## Background
Branch offices back up to LTO tape every night, but have nobody on site to change the tapes. They need a 4U rackmount tape library: a unit that stores tapes, carries them to and from its drives by itself, and lets a visiting operator exchange them. We expect to sell 4,000 a year, delivered without drives.

## Goals
- Hold at least 40 tapes and up to four drives.
- Bring a tape from any place to any drive within 45 s, 50 times a day for five years.
- Let the operator exchange at least two tapes from the front without reaching the rest.
- Keep the tapes locked in against a 100 N pull. Once released, they come out with 40 N or less.
- In a power cut, drop nothing, and let staff free the tapes by hand.

## Constraints
- Rack: EIA-310, 4U, M6 holes 465.1 mm across, opening 450 mm; at most 900 mm deep overall.
- Separate rack rails carry the weight: four M4 screws a side, 180 mm apart, the first 110 mm behind the rack's front face, 48 mm above the unit's underside.
- Tape: 102 x 105.4 x 21.5 mm, 200 g.
- Drives: rear-loaded sleds, 146 x 41.3 mm, 43 mm apart, 1.7 kg, 12 V, 50 W, with their own fans. They take tapes lying flat.
- Mass without drives and tapes: at most 20 kg, and at most 16 kg for the installer's lift once removable units are out.
- Mains 100 to 240 V by a C14 inlet, with room for a second power supply; RJ45 network; IEC 62368-1.
- Room at 10 to 35 °C; cooling air passes front to rear.
- Moving parts must be secured in transit.
- Factory cost: at most €1,200 without drives and tapes.
- The maker builds sheet-metal enclosures. It has no large presses, and its assemblers don't adjust mechanisms.

---

## What 4U leaves for tapes and a robot
The rack opening is 450 mm. The case is 443 mm wide over its sides and 448 mm over the tongues of its ears, with 440.6 mm inside. It is 175 mm high in a space of 177.8 mm.

A tape lying flat with its label toward the middle takes 102 mm. Its holder's back and a lock beside the wall take 8.3 mm more. With tapes on both sides, 220 mm remain between the labels. The robot's tray with a tape aboard turns in a circle of about 207 mm, so it has more than 6 mm a side.

Upward, six tiers fit: tape undersides lie between 11.6 and 148 mm. A seventh tier would need 7 x 24.7 = 173 mm before there is any floor under it.

The worst loads:
- Filled with tapes, drives and a second supply: 17.7 + 0.2 for cables + 48 x 0.2 + 4 x 1.7 + 1.3 = 35.6 kg, or on average 44 N on each of the eight rail screws.
- Lift: about 10 N with a tape aboard.
- Lock: 100 N, from the brief.

## Where the tapes go, and what moves them

| Choice | Taken | Alternative | Why it loses |
|---|---|---|---|
| Tapes | Flat, six tiers on both sides | On edge, one tier: 20 a side in 506 mm | Reaches 40, but drives take tapes flat, so the robot needs a further motion to roll them |
| Columns | Four: 48 tapes, 800 mm deep | Three, or five | Three hold 36; five make 913 mm |
| Holders | Four magazines of 12 | Two of 24 | 4.8 kg of tapes on one hand grip |
| Lift drive | Lead screw | Toothed belt | Needs a brake to hold 10 N without power |
| Travel drive | Rack on the floor | Toothed belt | Its tension must be set, and assemblers don't adjust |

One picker serves left, right and rear by turning. The drives stand in the middle at the rear, with a supply bay on the right and the controller on the left.

## Five motions without adjustment
**Travel.** A sled of 2.5 mm steel runs 343 mm; the columns need 339 mm. Two glides run in a groove moulded beside the rack's teeth, so one part sets the mesh. The sled's right edge has 1.3 mm of side room in its rail and cannot bind. The drive needs 8 N x 6.4 mm = 51 Nmm of the motor's 110.

**Lift.** A Tr8x2 screw turns through a 2:1 gear. Its lead angle is atan(2 / (π x 7)) = 5.2°, below a friction angle of about 7° for bronze on steel, so the platform should stay up without power. At 1,200 rpm the motor gives 1,200 / 2 x 2 / 60 = 20 mm/s. Two miniature ball guides stand on the mast's legs, and tapes pass between the legs to the drives.

**Turn.** The motor rides on the tray and walks round the platform's toothed rim. A peg in an arc slot ends the turn.

**Reach and grip.** A slider travels 122 mm to the label, with 2 mm to spare. Two jaws on one pinion close into the tape's side notches.

Each axis finds zero against a hard stop at limited current, so there are no switches to set.

## Magazines that hold, lock and let go
A slot is 78 mm deep, so 24 mm of tape stands out for the jaws. A moulded finger holds each tape. Its shank is about 8.3 x 1.6 mm and 19 mm long: 3 x 2,300 x 2.8 / 19³ = 2.8 N/mm. Bent 1.4 mm, with a 45° flank and friction of 0.3, it lets go at about 7 N. A tape weighs 2 N.

The cost limit decides this layout. The fingers replace 48 springs, and one magazine, one front and one runner fit all four places. Plain runners replace ball slides: a full magazine of about 3 kg needs 29 N x 0.4 = 12 N.

A steel pawl beside each magazine hooks a lug on its back. At 100 N the lug bends at 100 x 4 / (5.5 x 6² / 6) = 12 MPa. A solenoid lifts the pawl, and a pin pushed through the rear and held there does the same without power. A second lug stops the magazine after 170 mm, when the front column of three tapes stands 3 mm clear of the panel.

## Keeping mains and heat at the back
The bought supply is enclosed, and only 12 V leaves it. Four drives take 200 W and the rest about 60 W, so 312 W is enough. A second bay takes another supply and is blanked until then.

The supply's fan draws air through the front louvres, aisle and bulkhead. Carrying off 80 W at a rise of 12 K takes 80 / (1.2 x 1,005 x 12) = 5.5 l/s.

## Pieces for a shop without large presses

| Pieces | Material | Process at 4,000 a year | What it asks |
|---|---|---|---|
| Chassis (1.2 mm); cover, walls, shelves (1 mm) | Galvanised steel | Turret punch, brake | One thickness, tapped collars, forms clear of bends |
| Sled, brackets, pawls, controller tray, blanks, picker top | Galvanised steel | Laser; brake where bent | Holes clear of bends |
| Ears, platform | Aluminium A380 | Die casting | Draft, slides for cross features |
| Bezel, fronts, magazines | PC-ABS V0 | Moulding | Even walls, rounded inside corners |
| Keys, runners | ABS | Moulding | Draft; the runners' hooks formed through windows |
| Light pipe | PC | Moulding | Draft |
| Floor rack, picker tray | PA6-GF30 | Moulding | Teeth along the pull |
| Jaws, lift gear | PA6 | Moulding | Teeth along the pull |
| Slider and lid, glides | Acetal | Moulding | Draft |
| Sled rail | Acetal | Extrusion, sawing, drilling | One section |
| Pinions | Sintered steel | Pressing, sintering | One level, D-bore |
| Pivot pin | Stainless 303 | Turning | Standard clip groove |
| Shipping lock, release pin, springs | Stainless 304 | Bending, coiling | One bend; plain coils |
| Display pad, position strip | Foam, PET | Steel-rule die | Flat outlines |
| Boards | FR4 | Etching, reflow | Clear screw heads |

The main bought parts are the gear motors, ball guides, lead screw and nut, solenoids, sensors, barcode reader, display, supply, connectors and fasteners.

## Building from the floor up
1. Fit the position strip, sled rail, front wall and filled bezel to the chassis.
2. Fit the lower runners and locks, the shelves, then the upper runners and locks.
3. Rivet in the bulkhead, fit the backplane, then the rear bays.
4. Build the robot on the bench. Lower it in, shift its edge into the rail, pass the rack in at the front, lay it over its glides and screw it down.
5. Slide in controller and supply; fit blanks, shipping lock, release pin, ears and cover.
6. Push in the magazines.

## Verdicts

| Target | Verdict |
|---|---|
| 40 tapes, four drives | Met: 48 and four |
| 45 s to any drive | To be tested; two full lifts of 6.8 s, three slider strokes of 3 s and a turn give about 25 s |
| 50 moves a day, five years | To be tested |
| Exchange two tapes | Met: three |
| Lock holds 100 N | To be tested; lug at 12 MPa |
| Released at 40 N or less | To be tested; 12 N estimated |
| Power cut | Screw hold to be tested; release of the magazines by pin, with one person at each end, to be tested; not met for a tape in the robot, which stays there, nor for a magazine that the robot is reaching into, as the gripped tape holds it back |
| Rack and rail interfaces | Met for the empty case: ear slots 465.1 mm across; four M4 threads a side, 180 mm apart, the first 110 mm behind the rack's face, 48 mm up; loaded sag below |
| Depth 900 mm | Met: 800 mm over handles and keys |
| 20 kg; 16 kg to lift | Met: 17.9 kg; 14.4 kg without magazines and supply |
| C14, RJ45, second supply | Met |
| IEC 62368-1 | To be tested |
| 10 to 35 °C, air to the rear | Direction met; temperatures to be tested |
| Secured in transit | Provided for travel and turn: a 4 mm rod through cover, picker, sled and floor; to be tested. Not shown for lift, slider and jaws, which only the screw and the motors' gearing keep from moving out; they need transit stops, which aren't in the model yet |
| No adjustment | Met for the travel's mesh, by the moulded groove, and for the zeros, by stops; free running of the two lift guides as screwed on is to be tested |
| €1,200 | Not costed; pieces, bought parts and assembly must be priced before release |

For the power cut, every library carries a 3 mm steel pin, 250 mm long, with a bent grip: the lock lies 217 mm in from the rear, which leaves 33 mm to hold. No magazine can be released without it, so it is stowed where it is used, in a grommet in the left rear panel, with its tip in a spare grommet of the bulkhead. Whether a tape caught in the robot, and the magazine of up to 12 that it may still be partly in, can wait for the mains is a question to the buyer. Freeing them in the rack would take a hand drive for each of the five motions, within reach from outside; these are still to be worked out, and the model doesn't have them.

Weak spots, of which the first two stay open:
- The loaded floor is estimated to sag 1.0 to 1.3 mm, with 1.4 mm to the next unit. With the ears loose it may sag 1.4 to 1.7 mm and touch, so the ears must be bolted. Both are too close: the floor must be made stiffer, and its sag measured under full load, before release.
- The platform hangs on a nut at its right side. At the left slots a tape's corner may sag 1.6 mm in all, where the top tier allows 2 mm; this is an estimate, to be checked on a built robot.
- The sled has only 1 mm of travel beyond the rear column, and must back off from the front column before the tray can turn.
- To lift the robot out, the cover and the lower left magazine must come off first.
- The case has no handles, and with drives or tapes it takes two people to lift.

design.py (build123d, millimetres) builds the pieces and their assembly, and ends with product, the parts list, where each made piece names the folder of its shop programs. Part 1 of 4:

FILE: design.py
"""4U rackmount tape library: 48 LTO slots in four magazines, a five-motor robot, drive bays blanked."""
from math import acos, cos, degrees, pi, radians, sin, sqrt, tan

from build123d import *


ADD, CUT, OWN = Mode.ADD, Mode.SUBTRACT, Mode.PRIVATE
X, Y, Z = Vector(1, 0, 0), Vector(0, 1, 0), Vector(0, 0, 1)
SIDES = (1, -1)  # right, left
T, BEND, FLOOR = 1, 1, 1.2  # case sheet, its inside radius, and the chassis's thicker sheet
EDGE_BREAK = 0.3  # brushed onto the cut edges of chassis and cover, which are too large to tumble
DRAFT, WALL = 0.5, 2.2  # mouldings
CORNER, ROOT = 1, 0.6  # their inside radii: between walls, and at ribs and close seats
CLEAR, RIVET_HOLE, CLINCH_HOLE, PILOT, SMALL_PILOT = 3.4, 3.2, 4.2, 2.4, 1.8
COLLAR_H, COLLAR_CLEAR, DIMPLE_D, DIMPLE_H = {T: 1.1, FLOOR: 1.2}, 5, 7, 1.9
VENT, VENT_PITCH = 4.8, 6.2
PCB, STANDOFF = 1.6, 6

# Case
HALF, DEPTH, HEIGHT = 221.5, 745, 175
INNER = HALF - FLOOR
LEDGE = HEIGHT - T - DIMPLE_H  # top of the flanges that carry the cover
SILL = FLOOR + DIMPLE_H  # underside of the flanges that are riveted to the floor
FRONT_SCREWS = [(s * 87.5, 13) for s in SIDES]
MIDDLE_SCREWS = [(200, 495), (-200, 495), (104, 524), (-125, 524)]
REAR_SCREWS = [(104, 725), (-125, 725)]
BEAD_X, BEAD_Y, BEAD_W, BEAD_H, NICK_X = 115, (24, 486), 4, 1, 43
BULKHEAD_Y, WINDOW, WINDOW_Z, FOOT, REAR_FOOT = 537, 64, (10, 169), 92, (118, 210)
FLOOR_RIVETS = [(x, 10) for x in (-80, -45, 45, 80)] + [(x, BULKHEAD_Y + 10) for x in (-195, -128, 128, 195)]
RAIL_KIT = [(100 + 180 * i, 48) for i in range(4)]  # M4 in each side, for the rack rails that carry the library

# Front
FACE, FRONT_Z, FRONT_TOP = 28, 3, 173.5
BEZEL_W, LOUVRE_X, LOUVRE_W, LOUVRE_Z, LOUVRE_DEPTH = 198, 77.5, 31, (5.4, 170.4), 5.5
SLATS, SLAT_PITCH, SLAT_T = 29, 5.6, 3.2
SCREEN_Z, SCREEN, DISPLAY = 116, (74, 56), (84, 66, 4.5)
RING_Z, OK_R, ARROW_R, KEY_GAP, KEY_TRAVEL = 51, 8.3, (10.5, 18.2), 2.2, 0.25
POWER_AT, POWER_R = (-32.5, 160), 5.2
LAMPS, LAMP_D = [(-12.5 + 15.5 * i, 160.5) for i in range(4)], 3
ARROW_AT = sum(ARROW_R) / 2
SWITCHES = [(0, RING_Z), POWER_AT, (ARROW_AT, RING_Z), (0, RING_Z + ARROW_AT), (-ARROW_AT, RING_Z), (0, RING_Z - ARROW_AT)]
PANEL_TOP, PANEL_SIZE, SWITCH_H = FACE - WALL - 6, ((-51, 51), (26, 168)), 4.3
PANEL_SCREWS = [(s * x, z) for s in SIDES for x, z in ((46, 162), (26, RING_Z))]
BEZEL_SCREWS = [(s * 55.5, z) for s in SIDES for z in (18, 140)]
LEVEL, DOOR_X, DOOR, GRIP, GRIP_DEPTH = 87, 161, (116, 83.5), (80, 18), 14
GRIP_R, GRIP_DRAFT, KEY_FLANGE, KEY_SEAT, PIPE_BAR = 1.8, 3, 0.8, (-1.3, -0.3), (4, 1.6)
DOOR_Z = FRONT_Z + DOOR[1] / 2
TAB_V, TAB, TAB_SCREWS, TAB_HOLE = 22, (2.2, 10.5), (10, 18), 3.1  # a magazine front's two tabs: height, root, and screws behind the rim
EAR_X, EAR_DEPTH, EAR_Z, TONGUE_T = (222.5, 240.5), 18, (3, 172.5), 2.5
RACK_HOLE_X, RACK_HOLE_Z, RACK_SLOT = 232.55, (36.7, 125.6), (10, 7)  # EIA-310, for M6
EAR_SCREWS = [(20, 44 + 29 * i) for i in range(4)]

# Magazines and their locks
CARTRIDGE, NOTCH, NOTCH_DEPTH, CUT_CORNER, CASE_R = (102, 105.4, 21.5), (6, 12), 2.5, 6.5, 1  # LTO
MOUTH, SLOT_DEPTH, BACK = 134, 78, 2
LABEL_X = MOUTH + SLOT_DEPTH - CARTRIDGE[0]
MAGAZINE_Y, MAGAZINE_HALF, COLUMN, TIER, TIER_Z = 255.5, 253, 113, 24.7, 11.6
COLUMNS, TIERS = [COLUMN * (i - 1.5) for i in range(4)], [TIER_Z + TIER * i for i in range(3)]
SLOT_TAPER = SLOT_DEPTH * tan(radians(DRAFT))
SLOT_X, SLOT_H, GUIDE_X = (-53.1, 57.3), 22.1, 53.2  # at the back wall
SCALLOP = (70, 58)  # out of the floors between the tiers, for lightness: a cartridge lies on the ledges beside it
DETENT_Z, DETENT_CREST, DETENT_BITE, DETENT_FROM, DETENT_DRAFT = (9, 18), 19, 1.4, 49, 3
DETENT_SWING = 4.6  # degrees
BODY_Z = (TIER_Z - SLOT_TAPER - BACK, TIERS[-1] + SLOT_H + SLOT_TAPER + BACK)
END_BOX = (31, 56)  # half height, depth
LUG_Y, LUG_L, LUG_Z, LUG_H, LUG_RAKE, MAILSLOT, SPRUE_AT = 44.5, 6, (58.5, 64), 5, 1.5, 170, (0, 35)
KEEL_Z, BACK_RIB, BACK_RIB_H, VANE_Z, SENSOR_X = 4.5, (BODY_Z[0] + (SLOT_DEPTH + BACK) * tan(radians(DRAFT)), 12.3), 1.8, (15, 20.5), 173
MID_Y, RUNNER_L, RUNNER_TOP, RUNNER_PLAY, FLARE, FLARE_L = (T + BULKHEAD_Y) / 2, 526, 4, 0.3, 4.5, 30
HOLD_DOWNS, HOLD_DOWN_L = (-185, 0, 185), 24
RUNNER_SCREWS = [(198, y) for y in HOLD_DOWNS] + [(SENSOR_X, -253), (SENSOR_X, 253)]  # the last one holds the sensor too
GATE_X, GATES = MOUTH - FLARE, [(FLOOR, 10), (LEVEL - 3.3, LEVEL + 10)]  # the front wall keeps a magazine out of the aisle; the lower gates stand on the floor
SHELF_X, SHELF_RIVETS, SHELF_RIVET_Z, SHELF_END_RIVET = 125, (-225, -90, 90, 225), LEVEL + 8, (115, LEVEL + 3.5)
SHELF_WINDOW, SHELF_WINDOWS = ((142, 192), (-50, 50)), [(0, 116 * (i - 1.5)) for i in range(4)]  # through shelf and runner, for lightness
PAWL_T, PAWL_X, PIVOT, STOP_PIN, PAWL_LIFT = 1.2, INNER - 1.7, (522, 72), (320, 74.5), 5.2
HOOK_Y, HOOK_Z, PADDLE_Y = MAGAZINE_Y + LUG_Y - 1, 59.5, 527
COIL_X, COIL_Z, COIL_Y, COIL_SCREWS = 211, 36, (488, 514), (494, 508)
SPRING_D, SPRING_WIRE, SPRING_FREE = 6.5, 0.5, 18
PAWL_SWING = PAWL_LIFT / (PIVOT[0] - STOP_PIN[0])
COIL_STROKE = PAWL_SWING * (PIVOT[1] - COIL_Z)
BAYS = [(s, k * LEVEL) for k in (0, 1) for s in SIDES]  # lower right, lower left (mailslot), upper right, upper left

# Robot; its machine screws are set with thread locker, and the picker's pieces have z = 0 under the cartridge
MODULE, PINION_TEETH, GEAR_TEETH, RIM_TEETH, GEAR_W, MESH_PLAY = 0.8, 16, 32, 200, 4, 0.1
PINION_R, TOOTH = MODULE * PINION_TEETH / 2, MODULE * pi
MESH_R = PINION_R + MESH_PLAY
SLED_Y, PICK_Z = MAGAZINE_Y + COLUMNS[1], TIER_Z + LEVEL + 0.05  # parked before an empty slot
SLED_T, SLED_Z, SLED_HALF, SLED_ENDS, CROSSBAR = 2.5, 2.7, 111.5, (-82, 111), (74, 98)
MAST_Y, MAST_HALF, MAST_TOP, SHOULDER, LUG_X, FLANGE_X = 106, 101, 167.5, 162, 84, -106.5
DECK_Z = SLED_Z + SLED_T
RAIL_Y, RAIL_L, RAIL_X, RAIL_SCREWS, RAIL_FOOT, RAIL_TOP, RAIL_LIP = 270, 532, 119, (-180, 0, 180), 4, 7.3, 4.5
RAIL_HOLES = [COLLAR_CLEAR + (0.6 if y else 0) for y in RAIL_SCREWS]  # the rail grows from its middle screw
RACK_Y, RACK_TOP, GLIDE_X, GLIDE_Y, GLIDE_D, GLIDE_HEAD, GLIDE_TOP = (170, 530), 10.2, -107, (-74, 94), 4, 8, 7.2
MOTOR_AT, MESH_ANGLE, LEAD, FOOT_BUSH_D, HEAD_BUSH_D = (95.5, 94), 258, 2, 5.5, 9.6
GEAR_CENTRES = MODULE * GEAR_TEETH / 2 + MESH_R
SCREW_AT = (MOTOR_AT[0] + GEAR_CENTRES * cos(radians(MESH_ANGLE)), MOTOR_AT[1] + GEAR_CENTRES * sin(radians(MESH_ANGLE)))
GEAR_Z, BRACKET_Z, BRACKET_T, BRACKET_SCREWS = RACK_TOP - GEAR_W, 12.2, 1.5, (23, 33)
MOTOR_SCREWS = [(5.5 * cos(radians(a)), 5.5 * sin(radians(a))) for a in (60, 240)]
STRIP_X, EYE_Y = -90, 58
LOCK_IN, LOCK_D, LOCK_BEND, LOCK_GRIP = (86, 27), 4, 6, 8  # where the shipping lock passes through picker and sled, from the pivot
MAST_TIES, BULKHEAD_TIES, TIE_HOLE = [(s * 83.5, z) for s in SIDES for z in (18, 46)], [(x, 6.5) for x in (-20, 15, 50)], 3
ROBOT_BOARD, ROBOT_SCREWS = ((61, 102), (60, SHOULDER)), [(96, 66), (72, 156)]  # on the mast's flange, so its x runs to the rear
LIFT_X, LIFT_Z, LIFT_RAIL, CARRIAGE, CARRIAGE_Z = 72, (8, 169), (7, 4.8), (17, 8, 22.5), 8.65  # MGN7C guides
LIFT_HOLES = [LIFT_Z[0] + 5.5 + 15 * i for i in range(11)]
LIFT_SCREWS = [(s * LIFT_X, LIFT_HOLES[i]) for s in SIDES for i in (0, 3, 5, 8, 10)]
CARRIAGE_HOLES = [(6 * s, 4 * k) for s in SIDES for k in SIDES]
CARRIAGE_SCREWS = [(s * LIFT_X + u, CARRIAGE_Z + v) for s in SIDES for u, v in CARRIAGE_HOLES]
PLATFORM_Z, PLATFORM_HALF, PLATFORM_BACK, HUB_TOP, PIVOT_BORE = (-5.6, -2.3), 76.5, 80, -3.7, 6.1
DIE_DRAFT, CORE_DRAFT, DIE_R = 1, 2, 0.8  # the die-cast platform: outside, where it shrinks onto steel, and its inside radius
SEAT_X, SEAT_Y, SEAT_TOP, RIB_X = (63.5, 86), (95, MAST_Y - CARRIAGE[1]), 16.5, (82.5, 85.5)
TOWER_D, TOWER_TOP, NUT_Z, NUT_AF = 18.4, 18.7, (1.9, 13.9), 11
RING_D, RING_T, RING_SEAT = 15, 0.25, 1.3  # a toothed ring keeps the nut in its tower
NUT_MOUTH = NUT_Z[0] - 0.2 - RING_SEAT
FLEX_W, FLEX_GROOVE, FLEX_ANGLE, FLEX_Y, WELL_R, WELL_Z = 11, 0.6, 140, -16, (14, 28), (-7.8, -6.2)  # the way of the picker's flex circuit
LIFT_BEND, WELL_BEND, FOLD_Y, FOLD_R = 61, 330, (-46, 12), 2.2  # as parked: height and angle of its rolling bends, and its folds behind the slider
FLOOR_BEND, FLOOR_HOLD = 410, 340  # the flat cable's rolling bend as parked, and where the cable is stuck to the floor
SWEEP, FLOOR_T, CURB, TRAY_WALL, ROOF, ROOF_T = 100, 2, 53.3, 59.5, 22.5, 0.8
ROOF_SCREWS = [(s * 60, k * 62.6) for s in SIDES for k in SIDES]
TURN_X, TURN_SCREWS, PEG_R, PEG_D, OVERTURN = -(MODULE * RIM_TEETH / 2 + MESH_R), (-14, 14), 40, 5, 2
PUSH_X, SLIDER_L, SLIDER_HALF, SLIDER_FLOOR, SLIDER_H, AXIS_Z = -12, 63, 53, 1.5, 20.3, 10.9
REACH, OVERTRAVEL, DRIVE_X, KEEL_X, KEEL_Y, KEEL_W = LABEL_X - PUSH_X, 2, -55, (-73, -27), 48, 3
JAW_X, JAW_BLOCK, JAW_TRAVEL, FINGER_X, HOOK_H, HOOK_SPAN, LID_TOP = -6.15, (30, 47.8), 3.2, 53.2, 8, (6.8, 11.4), ROOF - 0.3
JAW_BREAK = 0.4  # on the jaw's edges that run in the channel's rounded corners
GRIP_MOTOR, DRIVE_MOTOR = ((-38.3, -8.3), (-6, 6)), ((DRIVE_X - 6, DRIVE_X + 6), (20.9, 50.9))
READER, PRESENCE = ((-22.3, -8.3), (7.7, 27.7)), ((-18.3, -8.3), (-19.7, -7.7))
SLIDER_UNITS, UNIT_H, SLIDER_R = [GRIP_MOTOR, DRIVE_MOTOR, READER, PRESENCE], 10, 2.4
SLIDER_PLAN = [((-47, 0), (-SLIDER_HALF, SLIDER_HALF)), ((-SLIDER_L, 0), (18.8, SLIDER_HALF))]  # the flex folds up beside the rear leg
LID_SCREWS = [(-18, 42), (-18, -42), (-41, -30), (-43, 42), (-28.5, 12), (-28.5, -12)]  # the last three stand beside the motors
MOTOR_POSTS = [p for w in (-4.5, 4.5) for p in ((DRIVE_X + w, KEEL_Y), (-26, w))]  # the lid clamps the slider's motor at its gearbox, and the gripper's between two screws

# Rear bays
DIVIDER_X, MODULE_X, PLATE_X, MODULE_H, MODULE_Z = 90, (112, 206), (102, 220), 70, (14, 94)
MODULE_MID = sum(MODULE_X) / 2
THUMBS = {1: [(107.5, 34), (213, 10), (213, 60)], -1: [(107.5, 34), (213, 34)]}  # supply, controller: x, and height over the bay's shelf
FERRULE_D, THUMB_TURNS = 5.5, 6.5
DRIVE_PITCH, DRIVE_SCREW_X = 43, 97.5
DRIVE_BAYS = [23.25 + DRIVE_PITCH * i for i in range(4)]  # half-height sleds round a 5.25-inch drive, 146 x 41.3, whose plates stop on the rear panels
GUIDE_Y, GUIDE, BRIDGE, LANCE = (600, 690), (50, 2.4, 3), (20, 4, 2.5), (16, 8, 2.8)
BAY_SHELVES, BAY_SHELF_Y, BAY_RIVETS, BAY_RIVET_RISE = [(1, MODULE_Z[0]), (1, MODULE_Z[1]), (-1, MODULE_Z[0])], (560, 727), (566, 721), 5
BAY_WINDOW, BAY_WINDOW_Y, DIVIDER_WINDOW = (74, 60), (608, 688), (140, 24)  # for lightness
WALL_RIVETS, LEG_RIVET = (30, 140), (100, 164)
STOW_AT, STOW_HOLE, EARTH_AT = (-213, MODULE_Z[0] + LOCK_D / 2), 6.4, (-160, 130)
BACKPLANE, BACKPLANE_Y = ((74.5, 176), (17, 158)), BULKHEAD_Y + STANDOFF  # it faces the rear, so its x runs to the left
BACKPLANE_SCREWS = [(171, 44), (171, 152), (100, 47), (100, 131)]
CONTROLLER, CONTROLLER_Z, TRAY_T = ((-204, -114), (557.5, 743.5)), MODULE_Z[0] + STANDOFF, 1.5
CONTROLLER_SCREWS = [(x, y) for x in (-199, -119) for y in (572, 715)]
PLUG_X, PLUG_Z, LAN_X, USB_X, SERIAL_X, PORTS = -148, CONTROLLER_Z + PCB + 4.3, -184, -159, -136, DEPTH - 11.9
SOCKET_X, SOCKET_RISE, SOCKET_SCREWS, FAN_X = 127, 24, (-18, 18), 174
INLET_AT, INLET, DRIVE_PORTS = (128, 20), (27.5, 19.8, 20), [(81, z) for z in DRIVE_BAYS]
GROMMETS, FRONT_GROMMET = [(-192, 58), (-192, 104), (-192, 140), (108, 72)], (-42, 100)
PIN_D, PIN_L, PIN_AT = 3, 250, GROMMETS[2]  # releases a magazine without power; stowed, its tip stands in the grommet that no cable uses

# Where cables meet the boards, in each board's own x and y
BOARD_R, SCREW_HOLE, PANEL_HOLE = 2, 3.2, 2.7
PANEL_PORT, DISPLAY_PORT = (PANEL_SIZE[0][0] + 4, 70), (0, 77)
AXES = ["sled", "lift", "turn", "slider", "grip"]
MOTOR_PORTS, SENSOR_PORT, PICKER_PORT, TRAILING_PORT = [(94, 74 + 9.5 * i) for i in range(2)], (66.5, 78), (77, 96), (91.5, 154)
SUPPLY_PORTS, SIGNAL_PORTS = [(113, 148), (135, 148)], [(166, 142), (166, 132)]
LOCK_PORTS, ROBOT_PORT, FRONT_PORT = [(166, 76 + 14 * i) for i in range(4)], (113, 25), (166, 60)


# Features
def on(point, normal, along=None):
    return Plane(point, x_dir=along, z_dir=normal)


def about(middle, size):
    return middle - size / 2, middle + size / 2


def grown(span, by):
    return min(span) - by, max(span) + by


def sided(s, span):
    return tuple(s * v for v in span)


def block(x, y, z, mode=ADD):
    with Locations(tuple(sum(span) / 2 for span in (x, y, z))):
        Box(*(abs(b - a) for a, b in (x, y, z)), mode=mode)


def rounds(points, axis, d, length, mode=ADD):
    with Locations(*[on(p, axis) for p in points]):
        Cylinder(d / 2, length, align=(Align.CENTER, Align.CENTER, Align.MIN), mode=mode)


def holes(points, axis, d, depth=8):
    rounds([Vector(p) - axis * depth / 2 for p in points], axis, d, depth, CUT)


def drafted(sketch, z, draft=DRAFT, mode=ADD, blend=0):
    """Extrudes a sketch from z[0], where it has its size, to z[1], where it is smaller. blend rounds all edges but those at z[0]."""
    way = Z * abs(z[1] - z[0])
    solids = [Solid.extrude_taper(face, way, draft) if draft else Solid.extrude(face, way) for face in sketch.faces()]
    if blend:
        solids = [s.fillet(blend, s.edges() - s.edges().group_by(Axis.Z)[0]) for s in solids]
    solids = [Pos(0, 0, z[0]) * (s if z[1] > z[0] else s.mirror(Plane.XY)) for s in solids]
    if mode != OWN:
        add(solids, mode=mode)
    return solids[0]


def pad(x, y, z, r=0, draft=DRAFT, mode=ADD, at=((0, 0),), blend=0):
    with BuildSketch(mode=OWN) as plan:
        with Locations(*[(u + sum(x) / 2, v + sum(y) / 2) for u, v in at]):
            size = abs(x[1] - x[0]), abs(y[1] - y[0])
            RectangleRounded(*size, r) if r else Rectangle(*size)
    return drafted(plan.sketch, z, draft, mode, blend)


def inside_corners(solid, longer=0):
    """The edges, over a length, in which two faces form a sharp hollow."""
    normals = {}
    for face in solid.faces():
        for edge in face.edges():
            normals.setdefault(edge, []).append(face.normal_at(edge @ 0.5))
    return ShapeList(e for e, n in normals.items() if e.length > longer and n[0].cross(n[-1]).dot(e % 0.5) < -0.7)


def bosses(at, d, z, draft=DRAFT, mode=ADD):
    with Locations(*[on((*p, z[0]), Z * (z[1] - z[0])) for p in at]):
        h = abs(z[1] - z[0])
        along = (Align.CENTER, Align.CENTER, Align.MIN)
        Cone(d / 2, d / 2 - h * tan(radians(draft)), h, align=along, mode=mode) if draft else Cylinder(d / 2, h, align=along, mode=mode)


def screw_slots(at, d, z):
    """Holes for a long plastic guide: round at its middle screw, and drawn out along y at the others."""
    middle = sum(y for _, y in at) / len(at)
    with BuildSketch(Plane.XY.offset(z[0]), mode=OWN) as plan:
        for x, y in at:
            with Locations((x, y)):
                Circle(d / 2) if y == middle else SlotOverall(d + 1.6, d, rotation=90)
    extrude(plan.sketch, z[1] - z[0], mode=CUT)


def prism(plane, points, length, mode=ADD, corners=0):
    with BuildSketch(plane, mode=OWN) as section:
        Polygon(*points, align=None)
        if corners:
            fillet(section.vertices(), corners)
    extrude(section.sketch, length, dir=plane.z_dir, mode=mode)


def formed(axis, middle_line, span, t=T, r=BEND):
    """Bent sheet: its middle line in the two other coordinates, and its span along the axis."""
    plane = {"x": Plane.YZ.offset(min(span)), "y": Plane.XZ.offset(-max(span)), "z": Plane.XY.offset(min(span))}[axis]
    points = [Vector(p) for p in middle_line]
    with BuildSketch(plane, mode=OWN) as section:
        with BuildLine():
            start = points[0]
            for before, corner, after in zip(points, points[1:], points[2:]):
                u, v = (corner - before).normalized(), (after - corner).normalized()
                setback = (r + t / 2) * tan(radians(u.get_angle(v) / 2))
                Line(start, corner - u * setback)
                start = TangentArc(corner - u * setback, corner + v * setback, tangent=u) @ 1
            Line(start, points[-1])
        trace(line_width=t)
    extrude(section.sketch, abs(span[1] - span[0]), dir=plane.z_dir)


def break_edges(sheet, t):
    """Chamfers both sides of a sheet's cut faces."""
    cut = [f for f in sheet.faces() if f.area < t * f.outer_wire().length / 2]
    chamfer([e for f in cut for e in f.edges() if e.length > 1.1 * t], EDGE_BREAK)


def collars(places, t=T, d=3):
    """Extruded and tapped collars, standing on the sheet's face."""
    with Locations(*places):
        Cylinder((d + t) / 2, COLLAR_H[t], align=(Align.CENTER, Align.CENTER, Align.MIN))
        Cylinder(d / 2, 2 * (t + COLLAR_H[t]), mode=CUT)

def dimples(places, hole, t=T):
    for sunk, mode in ((0, ADD), (t, CUT)):
        with Locations(*[p.offset(-sunk) for p in places]):
            Cone(DIMPLE_D / 2 + DIMPLE_H, DIMPLE_D / 2, DIMPLE_H, align=(Align.CENTER, Align.CENTER, Align.MIN), mode=mode)
    with Locations(*places):
        Cylinder(hole / 2, 4 * DIMPLE_H, mode=CUT)


def vents(middles, count, y):
    """Fields of square holes in a wall that faces y."""
    with Locations(*[Plane.XZ.offset(-y) * Pos(x, z) for x, z in middles]), GridLocations(VENT_PITCH, VENT_PITCH, *count):
        Box(VENT, VENT, 4 * T, mode=CUT)


def polar(r, angle):
    return Vector(r * cos(radians(angle)), r * sin(radians(angle)))

def gear_face(teeth, which=None):
    """Involute teeth of 20 degrees with backlash; tooth 0 lies on +x. A part of the teeth gives a sector."""
    pitch = MODULE * teeth / 2
    base, tip, root = pitch * cos(radians(20)), pitch + MODULE, pitch - 1.25 * MODULE
    involute = lambda r: tan(acos(base / r)) - acos(base / r)
    half = lambda r: degrees((TOOTH / 2 - 0.08) / (2 * pitch) + involute(pitch) - involute(max(r, base)))
    flank, step, edges = (max(base, root), pitch, tip), 360 / teeth, []
    for a in (k * step for k in which or range(teeth)):
        for s in SIDES:
            edges.append(Edge.make_three_point_arc(*[polar(r, a + s * half(r)) for r in flank]))
            if base > root:
                edges.append(Edge.make_line(polar(root, a + s * half(root)), polar(base, a + s * half(base))))
        edges.append(Edge.make_three_point_arc(*[polar(tip, a + k * half(tip)) for k in (-1, 0, 1)]))
        edges.append(Edge.make_three_point_arc(polar(root, a + half(root)), polar(root, a + step / 2), polar(root, a + step - half(root))))
    if which:
        edges += [Edge.make_line((0, 0), polar(root, k * step - half(root))) for k in (which.start, which.stop)]
    return Face(Wire(edges))


def rack_line(span, gap_at, pitch_line, up=1):
    """Corners of rack teeth from span[0] to span[1], with a gap at gap_at; it starts and ends at root level."""
    slope, half = tan(radians(20)), TOOTH / 4 - 0.04
    corners = [(-1, -1.25), (-1, 0.9), (1, 0.9), (1, -1.25)]
    middles = [gap_at + (k + 0.5) * TOOTH for k in range(-200, 200) if span[0] + TOOTH / 2 < gap_at + (k + 0.5) * TOOTH < span[1] - TOOTH / 2]
    teeth = [(m + s * (half - h * MODULE * slope), pitch_line + up * h * MODULE) for m in middles for s, h in corners]
    return [(span[0], teeth[0][1]), *teeth, (span[1], teeth[0][1])]


def d_section(d, flat):
    with BuildSketch(mode=OWN) as section:
        Circle(d / 2)
        split(bisect_by=Plane.YZ.offset(flat - d / 2), keep=Keep.BOTTOM)
    return section.sketch


# Case
CHASSIS_COLLARS = [
    *[on((s * RAIL_X, RAIL_Y + y, FLOOR), Z) for s in SIDES for y in RAIL_SCREWS],
    *[on((s * x, MID_Y + y, FLOOR), Z) for s in SIDES for x, y in RUNNER_SCREWS],
    *[on((s * INNER, y, z), -s * X) for s in SIDES for y, z in EAR_SCREWS],
    *[on((s * HALF, y, z + up), s * X) for s, up in BAYS for y, z in (PIVOT, STOP_PIN)],
]
RAIL_KIT_COLLARS = [on((s * INNER, y, z), -s * X) for s in SIDES for y, z in RAIL_KIT]
CHASSIS_DIMPLES = [on((x, y, FLOOR), Z) for x, y in FLOOR_RIVETS]
SHELF_RIVET_AT = [(s, MID_Y + y, SHELF_RIVET_Z) for s in SIDES for y in SHELF_RIVETS]
BULKHEAD_RIVET_AT = [(s, BULKHEAD_Y + 10, z) for s in SIDES for z in WALL_RIVETS]
REAR_RIVET_AT = [(s, DEPTH - 10, z) for s in SIDES for z in WALL_RIVETS]
BAY_RIVET_AT = [(s, y, z + BAY_RIVET_RISE) for s, z in BAY_SHELVES for y in BAY_RIVETS]
SIDE_RIVETS = SHELF_RIVET_AT + BULKHEAD_RIVET_AT + REAR_RIVET_AT + BAY_RIVET_AT
LOCK_AT, LOCK_HOLE = (LOCK_IN[0], T - SLED_ENDS[0] + LOCK_IN[1]), LOCK_D + 0.5  # for transport the sled is at its front stop, and the empty picker lies on it


def make_chassis(brushed=True):
    x, top = HALF - FLOOR / 2, HEIGHT - T - BEND
    with BuildPart() as chassis:
        formed("y", [(-x, top), (-x, FLOOR / 2), (x, FLOOR / 2), (x, top)], (0, DEPTH), FLOOR, FLOOR)
        if brushed:
            break_edges(chassis, FLOOR)
        holes([(s * x, y, z) for s, y, z in SIDE_RIVETS], X, RIVET_HOLE)
        holes([(s * x, y, COIL_Z + up) for s, up in BAYS for y in COIL_SCREWS], X, CLEAR)
        holes([(*LOCK_AT, 0)], Z, LOCK_HOLE)
        collars(CHASSIS_COLLARS, FLOOR)  # all its holes and forms
        collars(RAIL_KIT_COLLARS, FLOOR, 4)
        dimples(CHASSIS_DIMPLES, RIVET_HOLE, FLOOR)
        if brushed:  # on the sides, where hands lift the case: the rims of the pawls' collars and the mouths of the rails' threads
            chamfer([e for e in chassis.edges().filter_by(GeomType.CIRCLE) for x, d in ((HALF + COLLAR_H[FLOOR], 3 + FLOOR), (HALF, 4))
                     if abs(abs(e.arc_center.X) - x) + abs(2 * e.radius - d) < 0.01], EDGE_BREAK)
    return chassis.part


COVER_DIMPLES = [on((x, y, HEIGHT - T), -Z) for x, y in FRONT_SCREWS + MIDDLE_SCREWS + REAR_SCREWS]
COVER_BEADS = [on((s * BEAD_X, sum(BEAD_Y) / 2, HEIGHT - T), -Z, Y) for s in SIDES]


def make_cover(brushed=True):
    x, z = HALF + T / 2, HEIGHT - T / 2
    with BuildPart() as cover:
        formed("y", [(-x, z - 9), (-x, z), (x, z), (x, z - 9)], (0, DEPTH))
        if brushed:
            break_edges(cover, T)
        for top, mode in ((HEIGHT - T, ADD), (HEIGHT, CUT)):
            pad(about(0, BEAD_W + 2 * BEAD_H), grown(BEAD_Y, BEAD_H), (top, top - BEAD_H), 2.5, 45, mode, [(s * BEAD_X, 0) for s in SIDES])
        dimples(COVER_DIMPLES, CLEAR)
        holes([(*LOCK_AT, z)], Z, LOCK_HOLE)  # for the shipping lock, under the weight label
        for s in SIDES:
            block(about(s * NICK_X, 2), (0, 2), about(z, 2 * T), CUT)
    return cover.part


FRONT_COLLARS = [on((x, y, LEDGE - T), -Z) for x, y in FRONT_SCREWS]
FRONT_DIMPLES = [on((s * SHELF_END_RIVET[0], T, SHELF_END_RIVET[1]), Y) for s in SIDES]
FRONT_VENTS = [(s * LOUVRE_X, 88) for s in SIDES], (5, 25)


def make_front_wall():
    """Carries the bezel and the shelves' front ends, keeps the floor straight between its gates, and stops the sled and the magazines."""
    half, z = 108, SILL + T / 2
    with BuildPart() as wall:
        block(about(0, 2 * half), (0, T), (8, LEDGE - T - 2 * BEND))
        formed("x", [(T / 2, 10), (T / 2, z), (17, z)], about(0, 2 * FOOT))
        for s in SIDES:
            for span in GATES:
                block(sided(s, (FOOT + 2, GATE_X)), (0, T), span)
        for x, y in FRONT_SCREWS:
            formed("x", [(T / 2, 166), (T / 2, LEDGE - T / 2), (y + 6, LEDGE - T / 2)], about(x, 14))
        holes([(x, y, z) for x, y in FLOOR_RIVETS[:4]], Z, RIVET_HOLE)
        holes([(x, 0, z) for x, z in BEZEL_SCREWS], Y, CLEAR)
        holes([(FRONT_GROMMET[0], 0, FRONT_GROMMET[1])], Y, 10)
        vents(*FRONT_VENTS, 0)
        collars(FRONT_COLLARS)
        dimples(FRONT_DIMPLES, RIVET_HOLE)
    return wall.part


SOCKET_SCREW_AT = [(SOCKET_X, z + SOCKET_RISE + dz) for z in MODULE_Z for dz in SOCKET_SCREWS]
BULKHEAD_COLLARS = [on((x, y, LEDGE - T), -Z) for x, y in MIDDLE_SCREWS] + [on((x, BULKHEAD_Y, z), -Y) for x, z in SOCKET_SCREW_AT]
BULKHEAD_DIMPLES = [on((s * SHELF_END_RIVET[0], BULKHEAD_Y, SHELF_END_RIVET[1]), -Y) for s in SIDES]
BULKHEAD_VENTS = [(FAN_X, z + MODULE_H / 2) for z in MODULE_Z], (10, 10)


def make_bulkhead():
    """Between the aisle and the rear bays."""
    y, x, half = BULKHEAD_Y + T / 2, INNER - T / 2, INNER - 4
    with BuildPart() as wall:
        formed("z", [(-x, y + 16), (-x, y), (x, y), (x, y + 16)], (SILL + 3, LEDGE - 4))
        block(about(0, 2 * REAR_FOOT[0] - 4), about(y, T), (3, 8))  # the sled's rear stop; its flat cable passes underneath
        block(about(0, 2 * DIVIDER_X), about(y, T), (160, HEIGHT - T - 0.5))
        for s in SIDES:
            formed("x", [(y, 10), (y, SILL + T / 2), (y + 16, SILL + T / 2)], sided(s, REAR_FOOT))
            formed("x", [(y, 160), (y, LEDGE - T / 2), (489, LEDGE - T / 2)], sided(s, (98.5, half)))
            block(sided(s, (90, 186)), (480, 517), about(LEDGE, 4), CUT)
        block(about(0, 2 * WINDOW), about(y, 2), WINDOW_Z, CUT)
        holes([(s * x, y, z) for s, y, z in BULKHEAD_RIVET_AT], X, RIVET_HOLE)
        holes([(x, y, SILL) for x, y in FLOOR_RIVETS[4:]], Z, RIVET_HOLE)
        holes([(s * LEG_RIVET[0], y, LEG_RIVET[1]) for s in SIDES], Y, RIVET_HOLE)
        holes([(s * COIL_X, y, COIL_Z + up) for s, up in BAYS], Y, 4)  # release by a pin
        holes([(-x, y, z) for x, z in BACKPLANE_SCREWS], Y, CLINCH_HOLE)
        holes([(x, y, z) for x, z in GROMMETS], Y, 10)
        holes([(x, y, z) for x, z in BULKHEAD_TIES], Y, TIE_HOLE)
        vents(*BULKHEAD_VENTS, y)
        collars(BULKHEAD_COLLARS)
        dimples(BULKHEAD_DIMPLES, RIVET_HOLE)
    return wall.part


SHELF_COLLARS = [on((x, y, FLOOR), Z) for x, y in RUNNER_SCREWS]


def make_shelf():
    """Under an upper magazine. Its outer rim is riveted to the side, and its inner one by a tab at each end."""
    x, z, top = (SHELF_X + T / 2, INNER - T / 2), FLOOR - T / 2, 9.5
    end, (rivet_x, rivet_z) = MID_Y - DIMPLE_H - 1.5 * T, SHELF_END_RIVET
    with BuildPart() as shelf:
        formed("y", [(x[0], top), (x[0], z), (x[1], z), (x[1], 12.5)], about(0, RUNNER_L))
        for s in SIDES:
            formed("z", [(x[0], s * (end - 10)), (x[0], s * end), (rivet_x, s * end)], (FLOOR + BEND, top))
            block(about(rivet_x, 10), about(s * end, T), (-1.5, top))
        pad(*SHELF_WINDOW, about(z, T), draft=0, mode=CUT, at=SHELF_WINDOWS)
        holes([(rivet_x, s * end, rivet_z - LEVEL) for s in SIDES], Y, RIVET_HOLE)
        holes([(x[1], y, SHELF_RIVET_Z - LEVEL) for y in SHELF_RIVETS], X, RIVET_HOLE)
        collars(SHELF_COLLARS)
    return shelf.part


def thumb_screws_at(s):
    return [(s * x, z + dz) for k, z in BAY_SHELVES if k == s for x, dz in THUMBS[s]]


def bay_collars(s):
    rear = thumb_screws_at(s) + [(s * DRIVE_SCREW_X, z) for z in DRIVE_BAYS]
    return [on((x, DEPTH - T, z), -Y) for x, z in rear] + [on((x, y, LEDGE - T), -Z) for x, y in REAR_SCREWS if s * x > 0]


def bay_guides(s):
    return [on((s * DIVIDER_X, y, z), -s * X, Y) for y in GUIDE_Y for z in DRIVE_BAYS]


def bay_wall(s):
    """Divider and rear panel of a side bay, with the guides of the drive sleds."""
    x, out, y = s * (DIVIDER_X + T / 2), s * (INNER - T / 2), DEPTH - T / 2
    length, gap, h = GUIDE
    with BuildPart() as wall:
        formed("z", [(x, 558), (x, y), (out, y), (out, y - 16)], (2 * FLOOR, 169))
        block(about(x, T), (558, y - 4), (FLOOR, 8))  # it stands on the floor
        block(sided(s, (DIVIDER_X + 4, INNER - 4)), about(y, T), (FLOOR, 8))
        formed("x", [(y, 160), (y, LEDGE - T / 2), (REAR_SCREWS[0][1] - 7, LEDGE - T / 2)], sided(s, (96, 214)))
        formed("z", [(x, 560), (x, BULKHEAD_Y + 1.5 * T), (s * (LEG_RIVET[0] + 7), BULKHEAD_Y + 1.5 * T)], about(LEG_RIVET[1], 10))
        for k, z in BAY_SHELVES:
            if k == s:
                block(sided(s, grown(MODULE_X, 0.5)), about(y, 2), (z - T - 0.2, z + MODULE_H + 0.4), CUT)
        for z in DRIVE_BAYS[1:]:
            block(about(x, T), about(sum(GUIDE_Y) / 2, DIVIDER_WINDOW[0]), about(z - DRIVE_PITCH / 2, DIVIDER_WINDOW[1]), CUT)
        holes([(s * LEG_RIVET[0], BULKHEAD_Y, LEG_RIVET[1])], Y, RIVET_HOLE)
        if s < 0:
            holes([(u, y, v) for u, v in (STOW_AT, PIN_AT)], Y, STOW_HOLE)
            holes([(EARTH_AT[0], y, EARTH_AT[1])], Y, 4)
        holes([(out, y, z) for k, y, z in REAR_RIVET_AT if k == s] + [(x, y, z) for k, y, z in BAY_RIVET_AT if k == s], X, RIVET_HOLE)
        holes([(s * COIL_X, y, COIL_Z + up) for up in (0, LEVEL)], Y, 4)
        collars(bay_collars(s))
        with Locations(*bay_guides(s)):
            with Locations(*[(0, k * (gap + T + h + T / 2) / 2, -T / 2) for k in SIDES]):
                Box(length, h + T / 2, T, mode=CUT)
            with Locations(*[(0, k * (gap + T) / 2, (h - T) / 2) for k in SIDES]):
                Box(length, T, h + T)
    return wall.part


def make_supply_bay():
    return bay_wall(1)


def make_controller_bay():
    return bay_wall(-1)


SHELF_GUIDES = [(s, sum(BAY_SHELF_Y) / 2 + k * 50) for s in SIDES for k in SIDES]
BRIDGES = [on((MODULE_MID + s * (MODULE_X[1] - MODULE_MID + 0.4 + BRIDGE[1] / 2), y, 0), Z, Y) for s, y in SHELF_GUIDES]
LANCES = [on((s * (MODULE_X[1] - MODULE_MID + 3.1 - LANCE[1] / 2) - MODULE_MID, y, 0), Z, s * Y) for s, y in SHELF_GUIDES]


def bay_shelf(s):
    """z = 0 is its top, which runs on as a sill into the rear panel."""
    x = sided(s, (DIVIDER_X + 1.5 * T, INNER - T / 2))
    formed("y", [(x[0], 10), (x[0], -T / 2), (x[1], -T / 2), (x[1], 10)], BAY_SHELF_Y)
    block(sided(s, MODULE_X), (BAY_SHELF_Y[0], DEPTH - 0.4), (-T, 0))
    for y in BAY_WINDOW_Y:
        block(about(s * MODULE_MID, BAY_WINDOW[0]), about(y, BAY_WINDOW[1]), (-T, 0), CUT)
    holes([(u, y, BAY_RIVET_RISE) for u in x for y in BAY_RIVETS], X, RIVET_HOLE)


def make_bay_shelf():
    """A supply slides between four bridges."""
    length, w, h = BRIDGE
    arch = [(-length / 2, 0), (h - length / 2, h), (length / 2 - h, h), (length / 2, 0)]
    with BuildPart() as shelf:
        bay_shelf(1)
        for p in BRIDGES:
            for sunk, mode in ((0, ADD), (T, CUT)):
                prism(Plane.YZ.offset(p.origin.X - w / 2), [(p.origin.Y + u, v - sunk) for u, v in arch], w, mode)
    return shelf.part


def make_controller_shelf():
    """The controller's tray slides under four lances, which also keep a supply out."""
    w, length, h = LANCE
    step = [(-length / 2 - 2, 0), (-length / 2, 0), (h - length / 2, h), (h + length / 2 - h * sqrt(2), h)]
    with BuildPart() as shelf:
        bay_shelf(-1)
        for p in LANCES:
            block(about(p.origin.X, length), about(p.origin.Y, w), (-T, 0), CUT)
            formed("y", [(p.origin.X + p.y_dir.X * u, v - T / 2) for u, v in step], about(p.origin.Y, w), r=0.2)
    return shelf.part


def make_drive_blank():
    """Closes one bay; its rims lie against its neighbours', the floor and the cover."""
    height = DRIVE_PITCH - 0.2
    z = (height - T) / 2
    with BuildPart() as blank:
        formed("x", [(-9, z), (T / 2, z), (T / 2, -z), (-9, -z)], about(0, 2 * DIVIDER_X - 1))
        block(about(0, 2 * PLATE_X[0] - 1), (0, T), about(0, height - 8))
        holes([(s * DRIVE_SCREW_X, 0, 0) for s in SIDES], Y, CLEAR)
    return blank.part


def make_supply_blank():
    with BuildPart() as blank:
        with BuildSketch(Plane.XZ):
            with Locations((sum(PLATE_X) / 2, MODULE_H / 2)):
                RectangleRounded(PLATE_X[1] - PLATE_X[0], MODULE_H + 8, 2)
            with Locations(*THUMBS[1]):
                Circle(CLEAR / 2, mode=CUT)
            with Locations((COIL_X, COIL_Z + LEVEL - MODULE_Z[1])):
                Circle(2, mode=CUT)
        extrude(amount=-T)
    return blank.part


def make_controller_tray():
    z, y, top, nose = MODULE_Z[0], DEPTH + TRAY_T / 2, CONTROLLER_Z + PCB, 562
    rim = z + MODULE_H + 4
    with BuildPart() as tray:
        formed("x", [(nose, z + TRAY_T / 2), (y, z + TRAY_T / 2), (y, rim)], sided(-1, PLATE_X), TRAY_T, TRAY_T)
        formed("x", [(y, rim - 5), (y, rim + 4), (y + 20, rim + 4)], about(-MODULE_MID, 40), TRAY_T, TRAY_T)  # grip
        for span in zip(PLATE_X, MODULE_X):
            block(sided(-1, span), (550, y + 2), (z - 1, z + 9), CUT)
        chamfer(tray.edges().filter_by(Axis.Z).group_by(Axis.Y)[0], 4)
        for x, w, h in ((LAN_X, 16.8, 14), (USB_X, 13, 11.6), (SERIAL_X, 14, 14)):
            block(about(x, w), about(y, 2), (top - 0.4, top + h), CUT)
        holes([(x, y, z) for x, z in thumb_screws_at(-1)], Y, FERRULE_D)
        holes([(-COIL_X, y, COIL_Z)], Y, 4)
        holes([(x, y, z) for x, y in CONTROLLER_SCREWS], Z, CLINCH_HOLE)
    return tray.part


def ear_slots():
    with BuildPart(mode=OWN) as pins:
        with BuildSketch(mode=OWN) as slots:
            with Locations(*[(EAR_X[0] - RACK_HOLE_X, z) for z in RACK_HOLE_Z]):
                SlotOverall(RACK_SLOT[0] + 0.6, RACK_SLOT[1] + 0.6)
        drafted(slots.sketch, (0, EAR_DEPTH + 0.5), 1)
    return Pos(-FACE - 0.2, 0, 0) * Rot(0, 90, 0) * pins.part


def make_right_ear():
    """x runs to the rear, y up, z outward from the ear's inner side."""
    width, y, wall = EAR_X[1] - EAR_X[0], (-FACE, EAR_DEPTH - FACE), 2.5
    seat = HALF - EAR_X[0]
    with BuildPart() as ear:
        pad(y, EAR_Z, (0, width), 1.2, 1)
        fillet(ear.faces().sort_by(Axis.Z)[-1].edges(), 0.8)
        corner = [(y[0] - 1, width - 4), (y[0] + 0.25, width - 4), (y[0] + 1.2, width - 1.2), (y[0] + 4, width), (y[0] + 4, width + 1), (y[0] - 1, width + 1)]
        with BuildSketch(Plane.XZ):
            with BuildLine():
                ThreePointArc(*corner[1:4])
                Polyline(*corner[3:], *corner[:2])
            make_face()
        extrude(amount=-HEIGHT, mode=CUT)
        ends = [EAR_Z[0] + wall, *[z + k * 6.5 for z in RACK_HOLE_Z for k in (-1, 1)], EAR_Z[1] - wall]
        for span in zip(ends[::2], ends[1::2]):  # cored from the inner side
            pad(grown(y, -wall), span, (0, width - wall), 2, 2.5, CUT)
        add(ear_slots(), mode=CUT)
        with BuildSketch(Plane.XY.offset(seat)):  # tongue
            with Locations(((y[1] - wall + 30) / 2, HEIGHT / 2)):
                RectangleRounded(30 - y[1] + wall, 120, 2)
        extrude(amount=TONGUE_T)
        with Locations(*[(*p, seat + TONGUE_T) for p in EAR_SCREWS]):
            CounterSinkHole(CLEAR / 2, 3.36, counter_sink_angle=90)
    return ear.part


def make_left_ear():
    return make_right_ear().mirror(Plane.YZ)

# Front: x across, y up, z toward the operator
def key_outline(kind, grow=0):
    with BuildSketch(mode=OWN) as outline:
        if kind == "arrow":
            apex = (KEY_GAP / 2 - grow) / sin(pi / 4)
            Circle(ARROW_R[1] + grow)
            Circle(ARROW_R[0] - grow, mode=CUT)
            Polygon((apex, 0), (apex + 30, -30), (apex + 30, 30), align=None, mode=Mode.INTERSECT)
            fillet(outline.vertices(), max(1 + grow, 0.4))
        else:
            Circle({"confirm": OK_R, "power": POWER_R}[kind] + grow)
    return outline.sketch


KEYS = [("confirm", Pos(0, RING_Z)), ("power", Pos(*POWER_AT)), *[("arrow", Pos(0, RING_Z) * Rot(0, 0, 90 * k)) for k in range(4)]]

def make_slat():
    with BuildPart() as slat:
        with BuildSketch(Plane.YZ) as section:
            Polygon((-SLAT_T / 2, 0), (SLAT_T / 2, 0), (SLAT_T / 2 - 0.4, LOUVRE_DEPTH - 0.3), (0.4 - SLAT_T / 2, LOUVRE_DEPTH - 0.3), align=None)
            fillet(section.vertices().group_by(Axis.Y)[-1], 1.1)
        extrude(amount=LOUVRE_W / 2 + 1, both=True)
        with BuildSketch(Plane.XZ):
            RectangleRounded(LOUVRE_W + 1, 2 * LOUVRE_DEPTH - 0.5, 4)
        extrude(amount=SLAT_T, both=True, mode=Mode.INTERSECT)
    return slat.part


def make_bezel():
    inside, x, y = FACE - WALL, about(0, BEZEL_W + 0.6), grown((FRONT_Z, FRONT_TOP), 0.25)
    strips, sunk = [(s * LOUVRE_X, 0) for s in SIDES], FACE - LOUVRE_DEPTH
    with BuildPart() as bezel:
        pad(x, y, (0, FACE), 1)
        fillet(bezel.faces().sort_by(Axis.Z)[-1].edges(), 0.6)
        pad(grown(x, -WALL), grown(y, -WALL), (0, inside), mode=CUT)
        pad(about(0, LOUVRE_W + 3.4), grown((FRONT_Z, FRONT_TOP), -1), (inside, sunk), at=strips)  # frames behind the slats
        fillet(inside_corners(bezel), CORNER)
        pad(about(0, DISPLAY[0] + 3), about(SCREEN_Z, DISPLAY[1] + 3), (inside, inside - 3), 1.3, 0)  # frame for the display
        bosses(PANEL_SCREWS, 5.2, (inside, PANEL_TOP))
        bosses(BEZEL_SCREWS, 6.4, (inside, 0))
        fillet(inside_corners(bezel), 0.5)
        pad(about(0, DISPLAY[0] + 0.4), about(SCREEN_Z, DISPLAY[1] + 0.4), (inside - 3, inside), draft=0, mode=CUT)
        pad(about(0, LOUVRE_W), LOUVRE_Z, (FACE, sunk - CORNER), 1, 3, CUT, strips)
        slat = make_slat()
        with Locations(*[(u, sum(LOUVRE_Z) / 2, sunk) for u, _ in strips]), GridLocations(0, SLAT_PITCH, 1, SLATS):
            add(slat)
        pad(about(0, SCREEN[0] + 2), about(SCREEN_Z, SCREEN[1] + 2), (FACE, inside), 0, 24, CUT)
        with BuildSketch(Plane.XY.offset(inside)):
            add([place * key_outline(kind, 0.2) for kind, place in KEYS])
            with Locations(*LAMPS):
                Circle(LAMP_D / 2)
        extrude(amount=WALL, mode=CUT)
        bosses([POWER_AT], 14.5, (FACE, FACE - 1), 61, CUT)
        bosses(PANEL_SCREWS, SMALL_PILOT, (PANEL_TOP, inside), 0, CUT)
        bosses(BEZEL_SCREWS, PILOT + 0.1, (0, inside), mode=CUT)
    return bezel.part


def key(kind, proud, stem=(0, 0)):
    """z = 0 is the bezel's inner face."""
    top = WALL + proud
    with BuildPart() as cap:
        drafted(key_outline(kind), (KEY_SEAT[1], top), 1)
        fillet(cap.faces().sort_by(Axis.Z)[-1].edges(), 0.5)
        drafted(key_outline(kind, KEY_FLANGE), KEY_SEAT, 0)
        drafted(key_outline(kind, -1.2), (KEY_SEAT[0], top - 1.5), 0, CUT)
        bosses([stem], 2.4, (top - 1.5, PANEL_TOP + SWITCH_H - FACE + WALL), 1)
    return cap.part


def make_arrow_key():
    return key("arrow", 1, (ARROW_AT, 0))


def make_confirm_key():
    return key("confirm", 1)


def make_power_key():
    return key("power", 0.2)


def make_light_pipe():
    inside, (left, z), right = FACE - WALL, LAMPS[0], LAMPS[-1][0]
    under = inside - PIPE_BAR[1]
    with BuildPart() as pipe:
        block((left - 7, right + 7), about(z, PIPE_BAR[0]), (under, inside))
        bosses(LAMPS, LAMP_D - 0.4, (inside, FACE), 1)
        bosses(LAMPS, LAMP_D - 0.4, (under, PANEL_TOP + 1.4), 1)
        bosses([(left - 5, z), (right + 5, z)], 2, (under, PANEL_TOP), 1)
    return pipe.part


PAD_T = FACE - WALL - DISPLAY[2] - PANEL_TOP


def make_display_pad():
    with BuildPart() as foam:
        with BuildSketch():
            RectangleRounded(DISPLAY[0] - 6, DISPLAY[1] - 6, 3)
            RectangleRounded(DISPLAY[0] - 22, DISPLAY[1] - 22, 3, mode=CUT)
        extrude(amount=2)
    return foam.part


def make_magazine_front():
    inside, x, y = FACE - WALL, about(0, DOOR[0] + 0.5), about(0, DOOR[1] + 0.5)
    floor, seat = FACE - GRIP_DEPTH, MAGAZINE_HALF - MAGAZINE_Y
    with BuildPart() as front:
        pad(x, y, (0, FACE), 1)
        fillet(front.faces().sort_by(Axis.Z)[-1].edges(), 0.6)
        pad(grown(x, -WALL), grown(y, -WALL), (0, inside), mode=CUT)
        pad(about(0, GRIP[0] + 4.4), about(0, GRIP[1] + 4.4), (inside, floor - WALL), 3, GRIP_DRAFT)
        fillet(inside_corners(front), CORNER)
        tabs = [(0, s * TAB_V) for s in SIDES]  # they reach into the magazine, and their cross ribs stand on its end
        pad(about(0, TAB[0]), about(0, TAB[1]), (inside, -TAB_SCREWS[1] - 4), at=tabs)
        pad(about(0, 40), about(0, 1.6), (inside, seat), at=tabs)
        pad(about(0, GRIP[0]), about(0, GRIP[1]), (FACE, floor), GRIP_R, GRIP_DRAFT, CUT)
        fillet(inside_corners(front, 1.2), ROOT)
        fillet([e for w in front.faces().sort_by(Axis.Z)[-1].inner_wires() for e in w.edges()], 1.1)
        roof = GRIP[1] / 2 - GRIP_DEPTH * tan(radians(GRIP_DRAFT))
        pad(about(0, GRIP[0] - 4), (roof - ROOT - 0.2, GRIP[1] - 2), (floor - WALL, inside), draft=GRIP_DRAFT, mode=CUT)  # open above, for the fingertips
        holes([(*p, -y) for p in tabs for y in TAB_SCREWS], X, TAB_HOLE)
    return front.part


# Magazine: x along it, y up, z from the mouth to the back wall
SLOTS = [(x, y) for x in COLUMNS for y in TIERS]


def tab_half(y):
    """Half the thickness of the front's tab, y behind its rim."""
    return TAB[0] / 2 - (FACE - WALL + y) * tan(radians(DRAFT))


def make_corner_rib():
    """Only the cartridge's cut corner passes it, so one that is upside down or label first stays proud."""
    with BuildPart() as rib:
        for rise, t in ((0, 1.6), (CUT_CORNER + 0.3, 1.4)):
            width = CUT_CORNER + 0.9 - rise
            with BuildSketch(Plane.XY.offset(SLOT_DEPTH - rise)):
                with Locations((SLOT_X[0] - 1 + width / 2, SLOT_H / 2)):
                    Rectangle(width, t)
        loft(ruled=True)
    return rib.part


def make_detent():
    """A finger on the back wall, whose crest drops into the cartridge's side and holds it by a flank of 45 degrees."""
    side = CARTRIDGE[1] / 2
    stations = [(0, 0.5, 2.3), (DETENT_CREST - DETENT_BITE - 0.7, 0.7, 2.15), (DETENT_CREST, -DETENT_BITE, 2.1), (DETENT_CREST + 4, 0.8, 2.05)]
    with BuildPart() as finger:
        for rise, near, far in stations:
            with BuildSketch(Plane.XY.offset(SLOT_DEPTH - rise)):
                with Locations((side + (near + far) / 2, sum(DETENT_Z) / 2)):
                    Rectangle(far - near, DETENT_Z[1] - DETENT_Z[0] - 2 * rise * tan(radians(DETENT_DRAFT)))
        loft(ruled=True)
    return finger.part


def make_slot():
    """The room for one cartridge, less the rib that guides it past the detent."""
    with BuildPart() as room:
        pad(grown(SLOT_X, SLOT_TAPER), grown((0, SLOT_H), SLOT_TAPER), (0, SLOT_DEPTH), blend=CORNER)
        pad((GUIDE_X, SLOT_X[1] + 1.8), about(4.5, 2.4), (SLOT_DEPTH, 3), mode=CUT)
        fillet(room.edges(Select.NEW), ROOT)
    return room.part
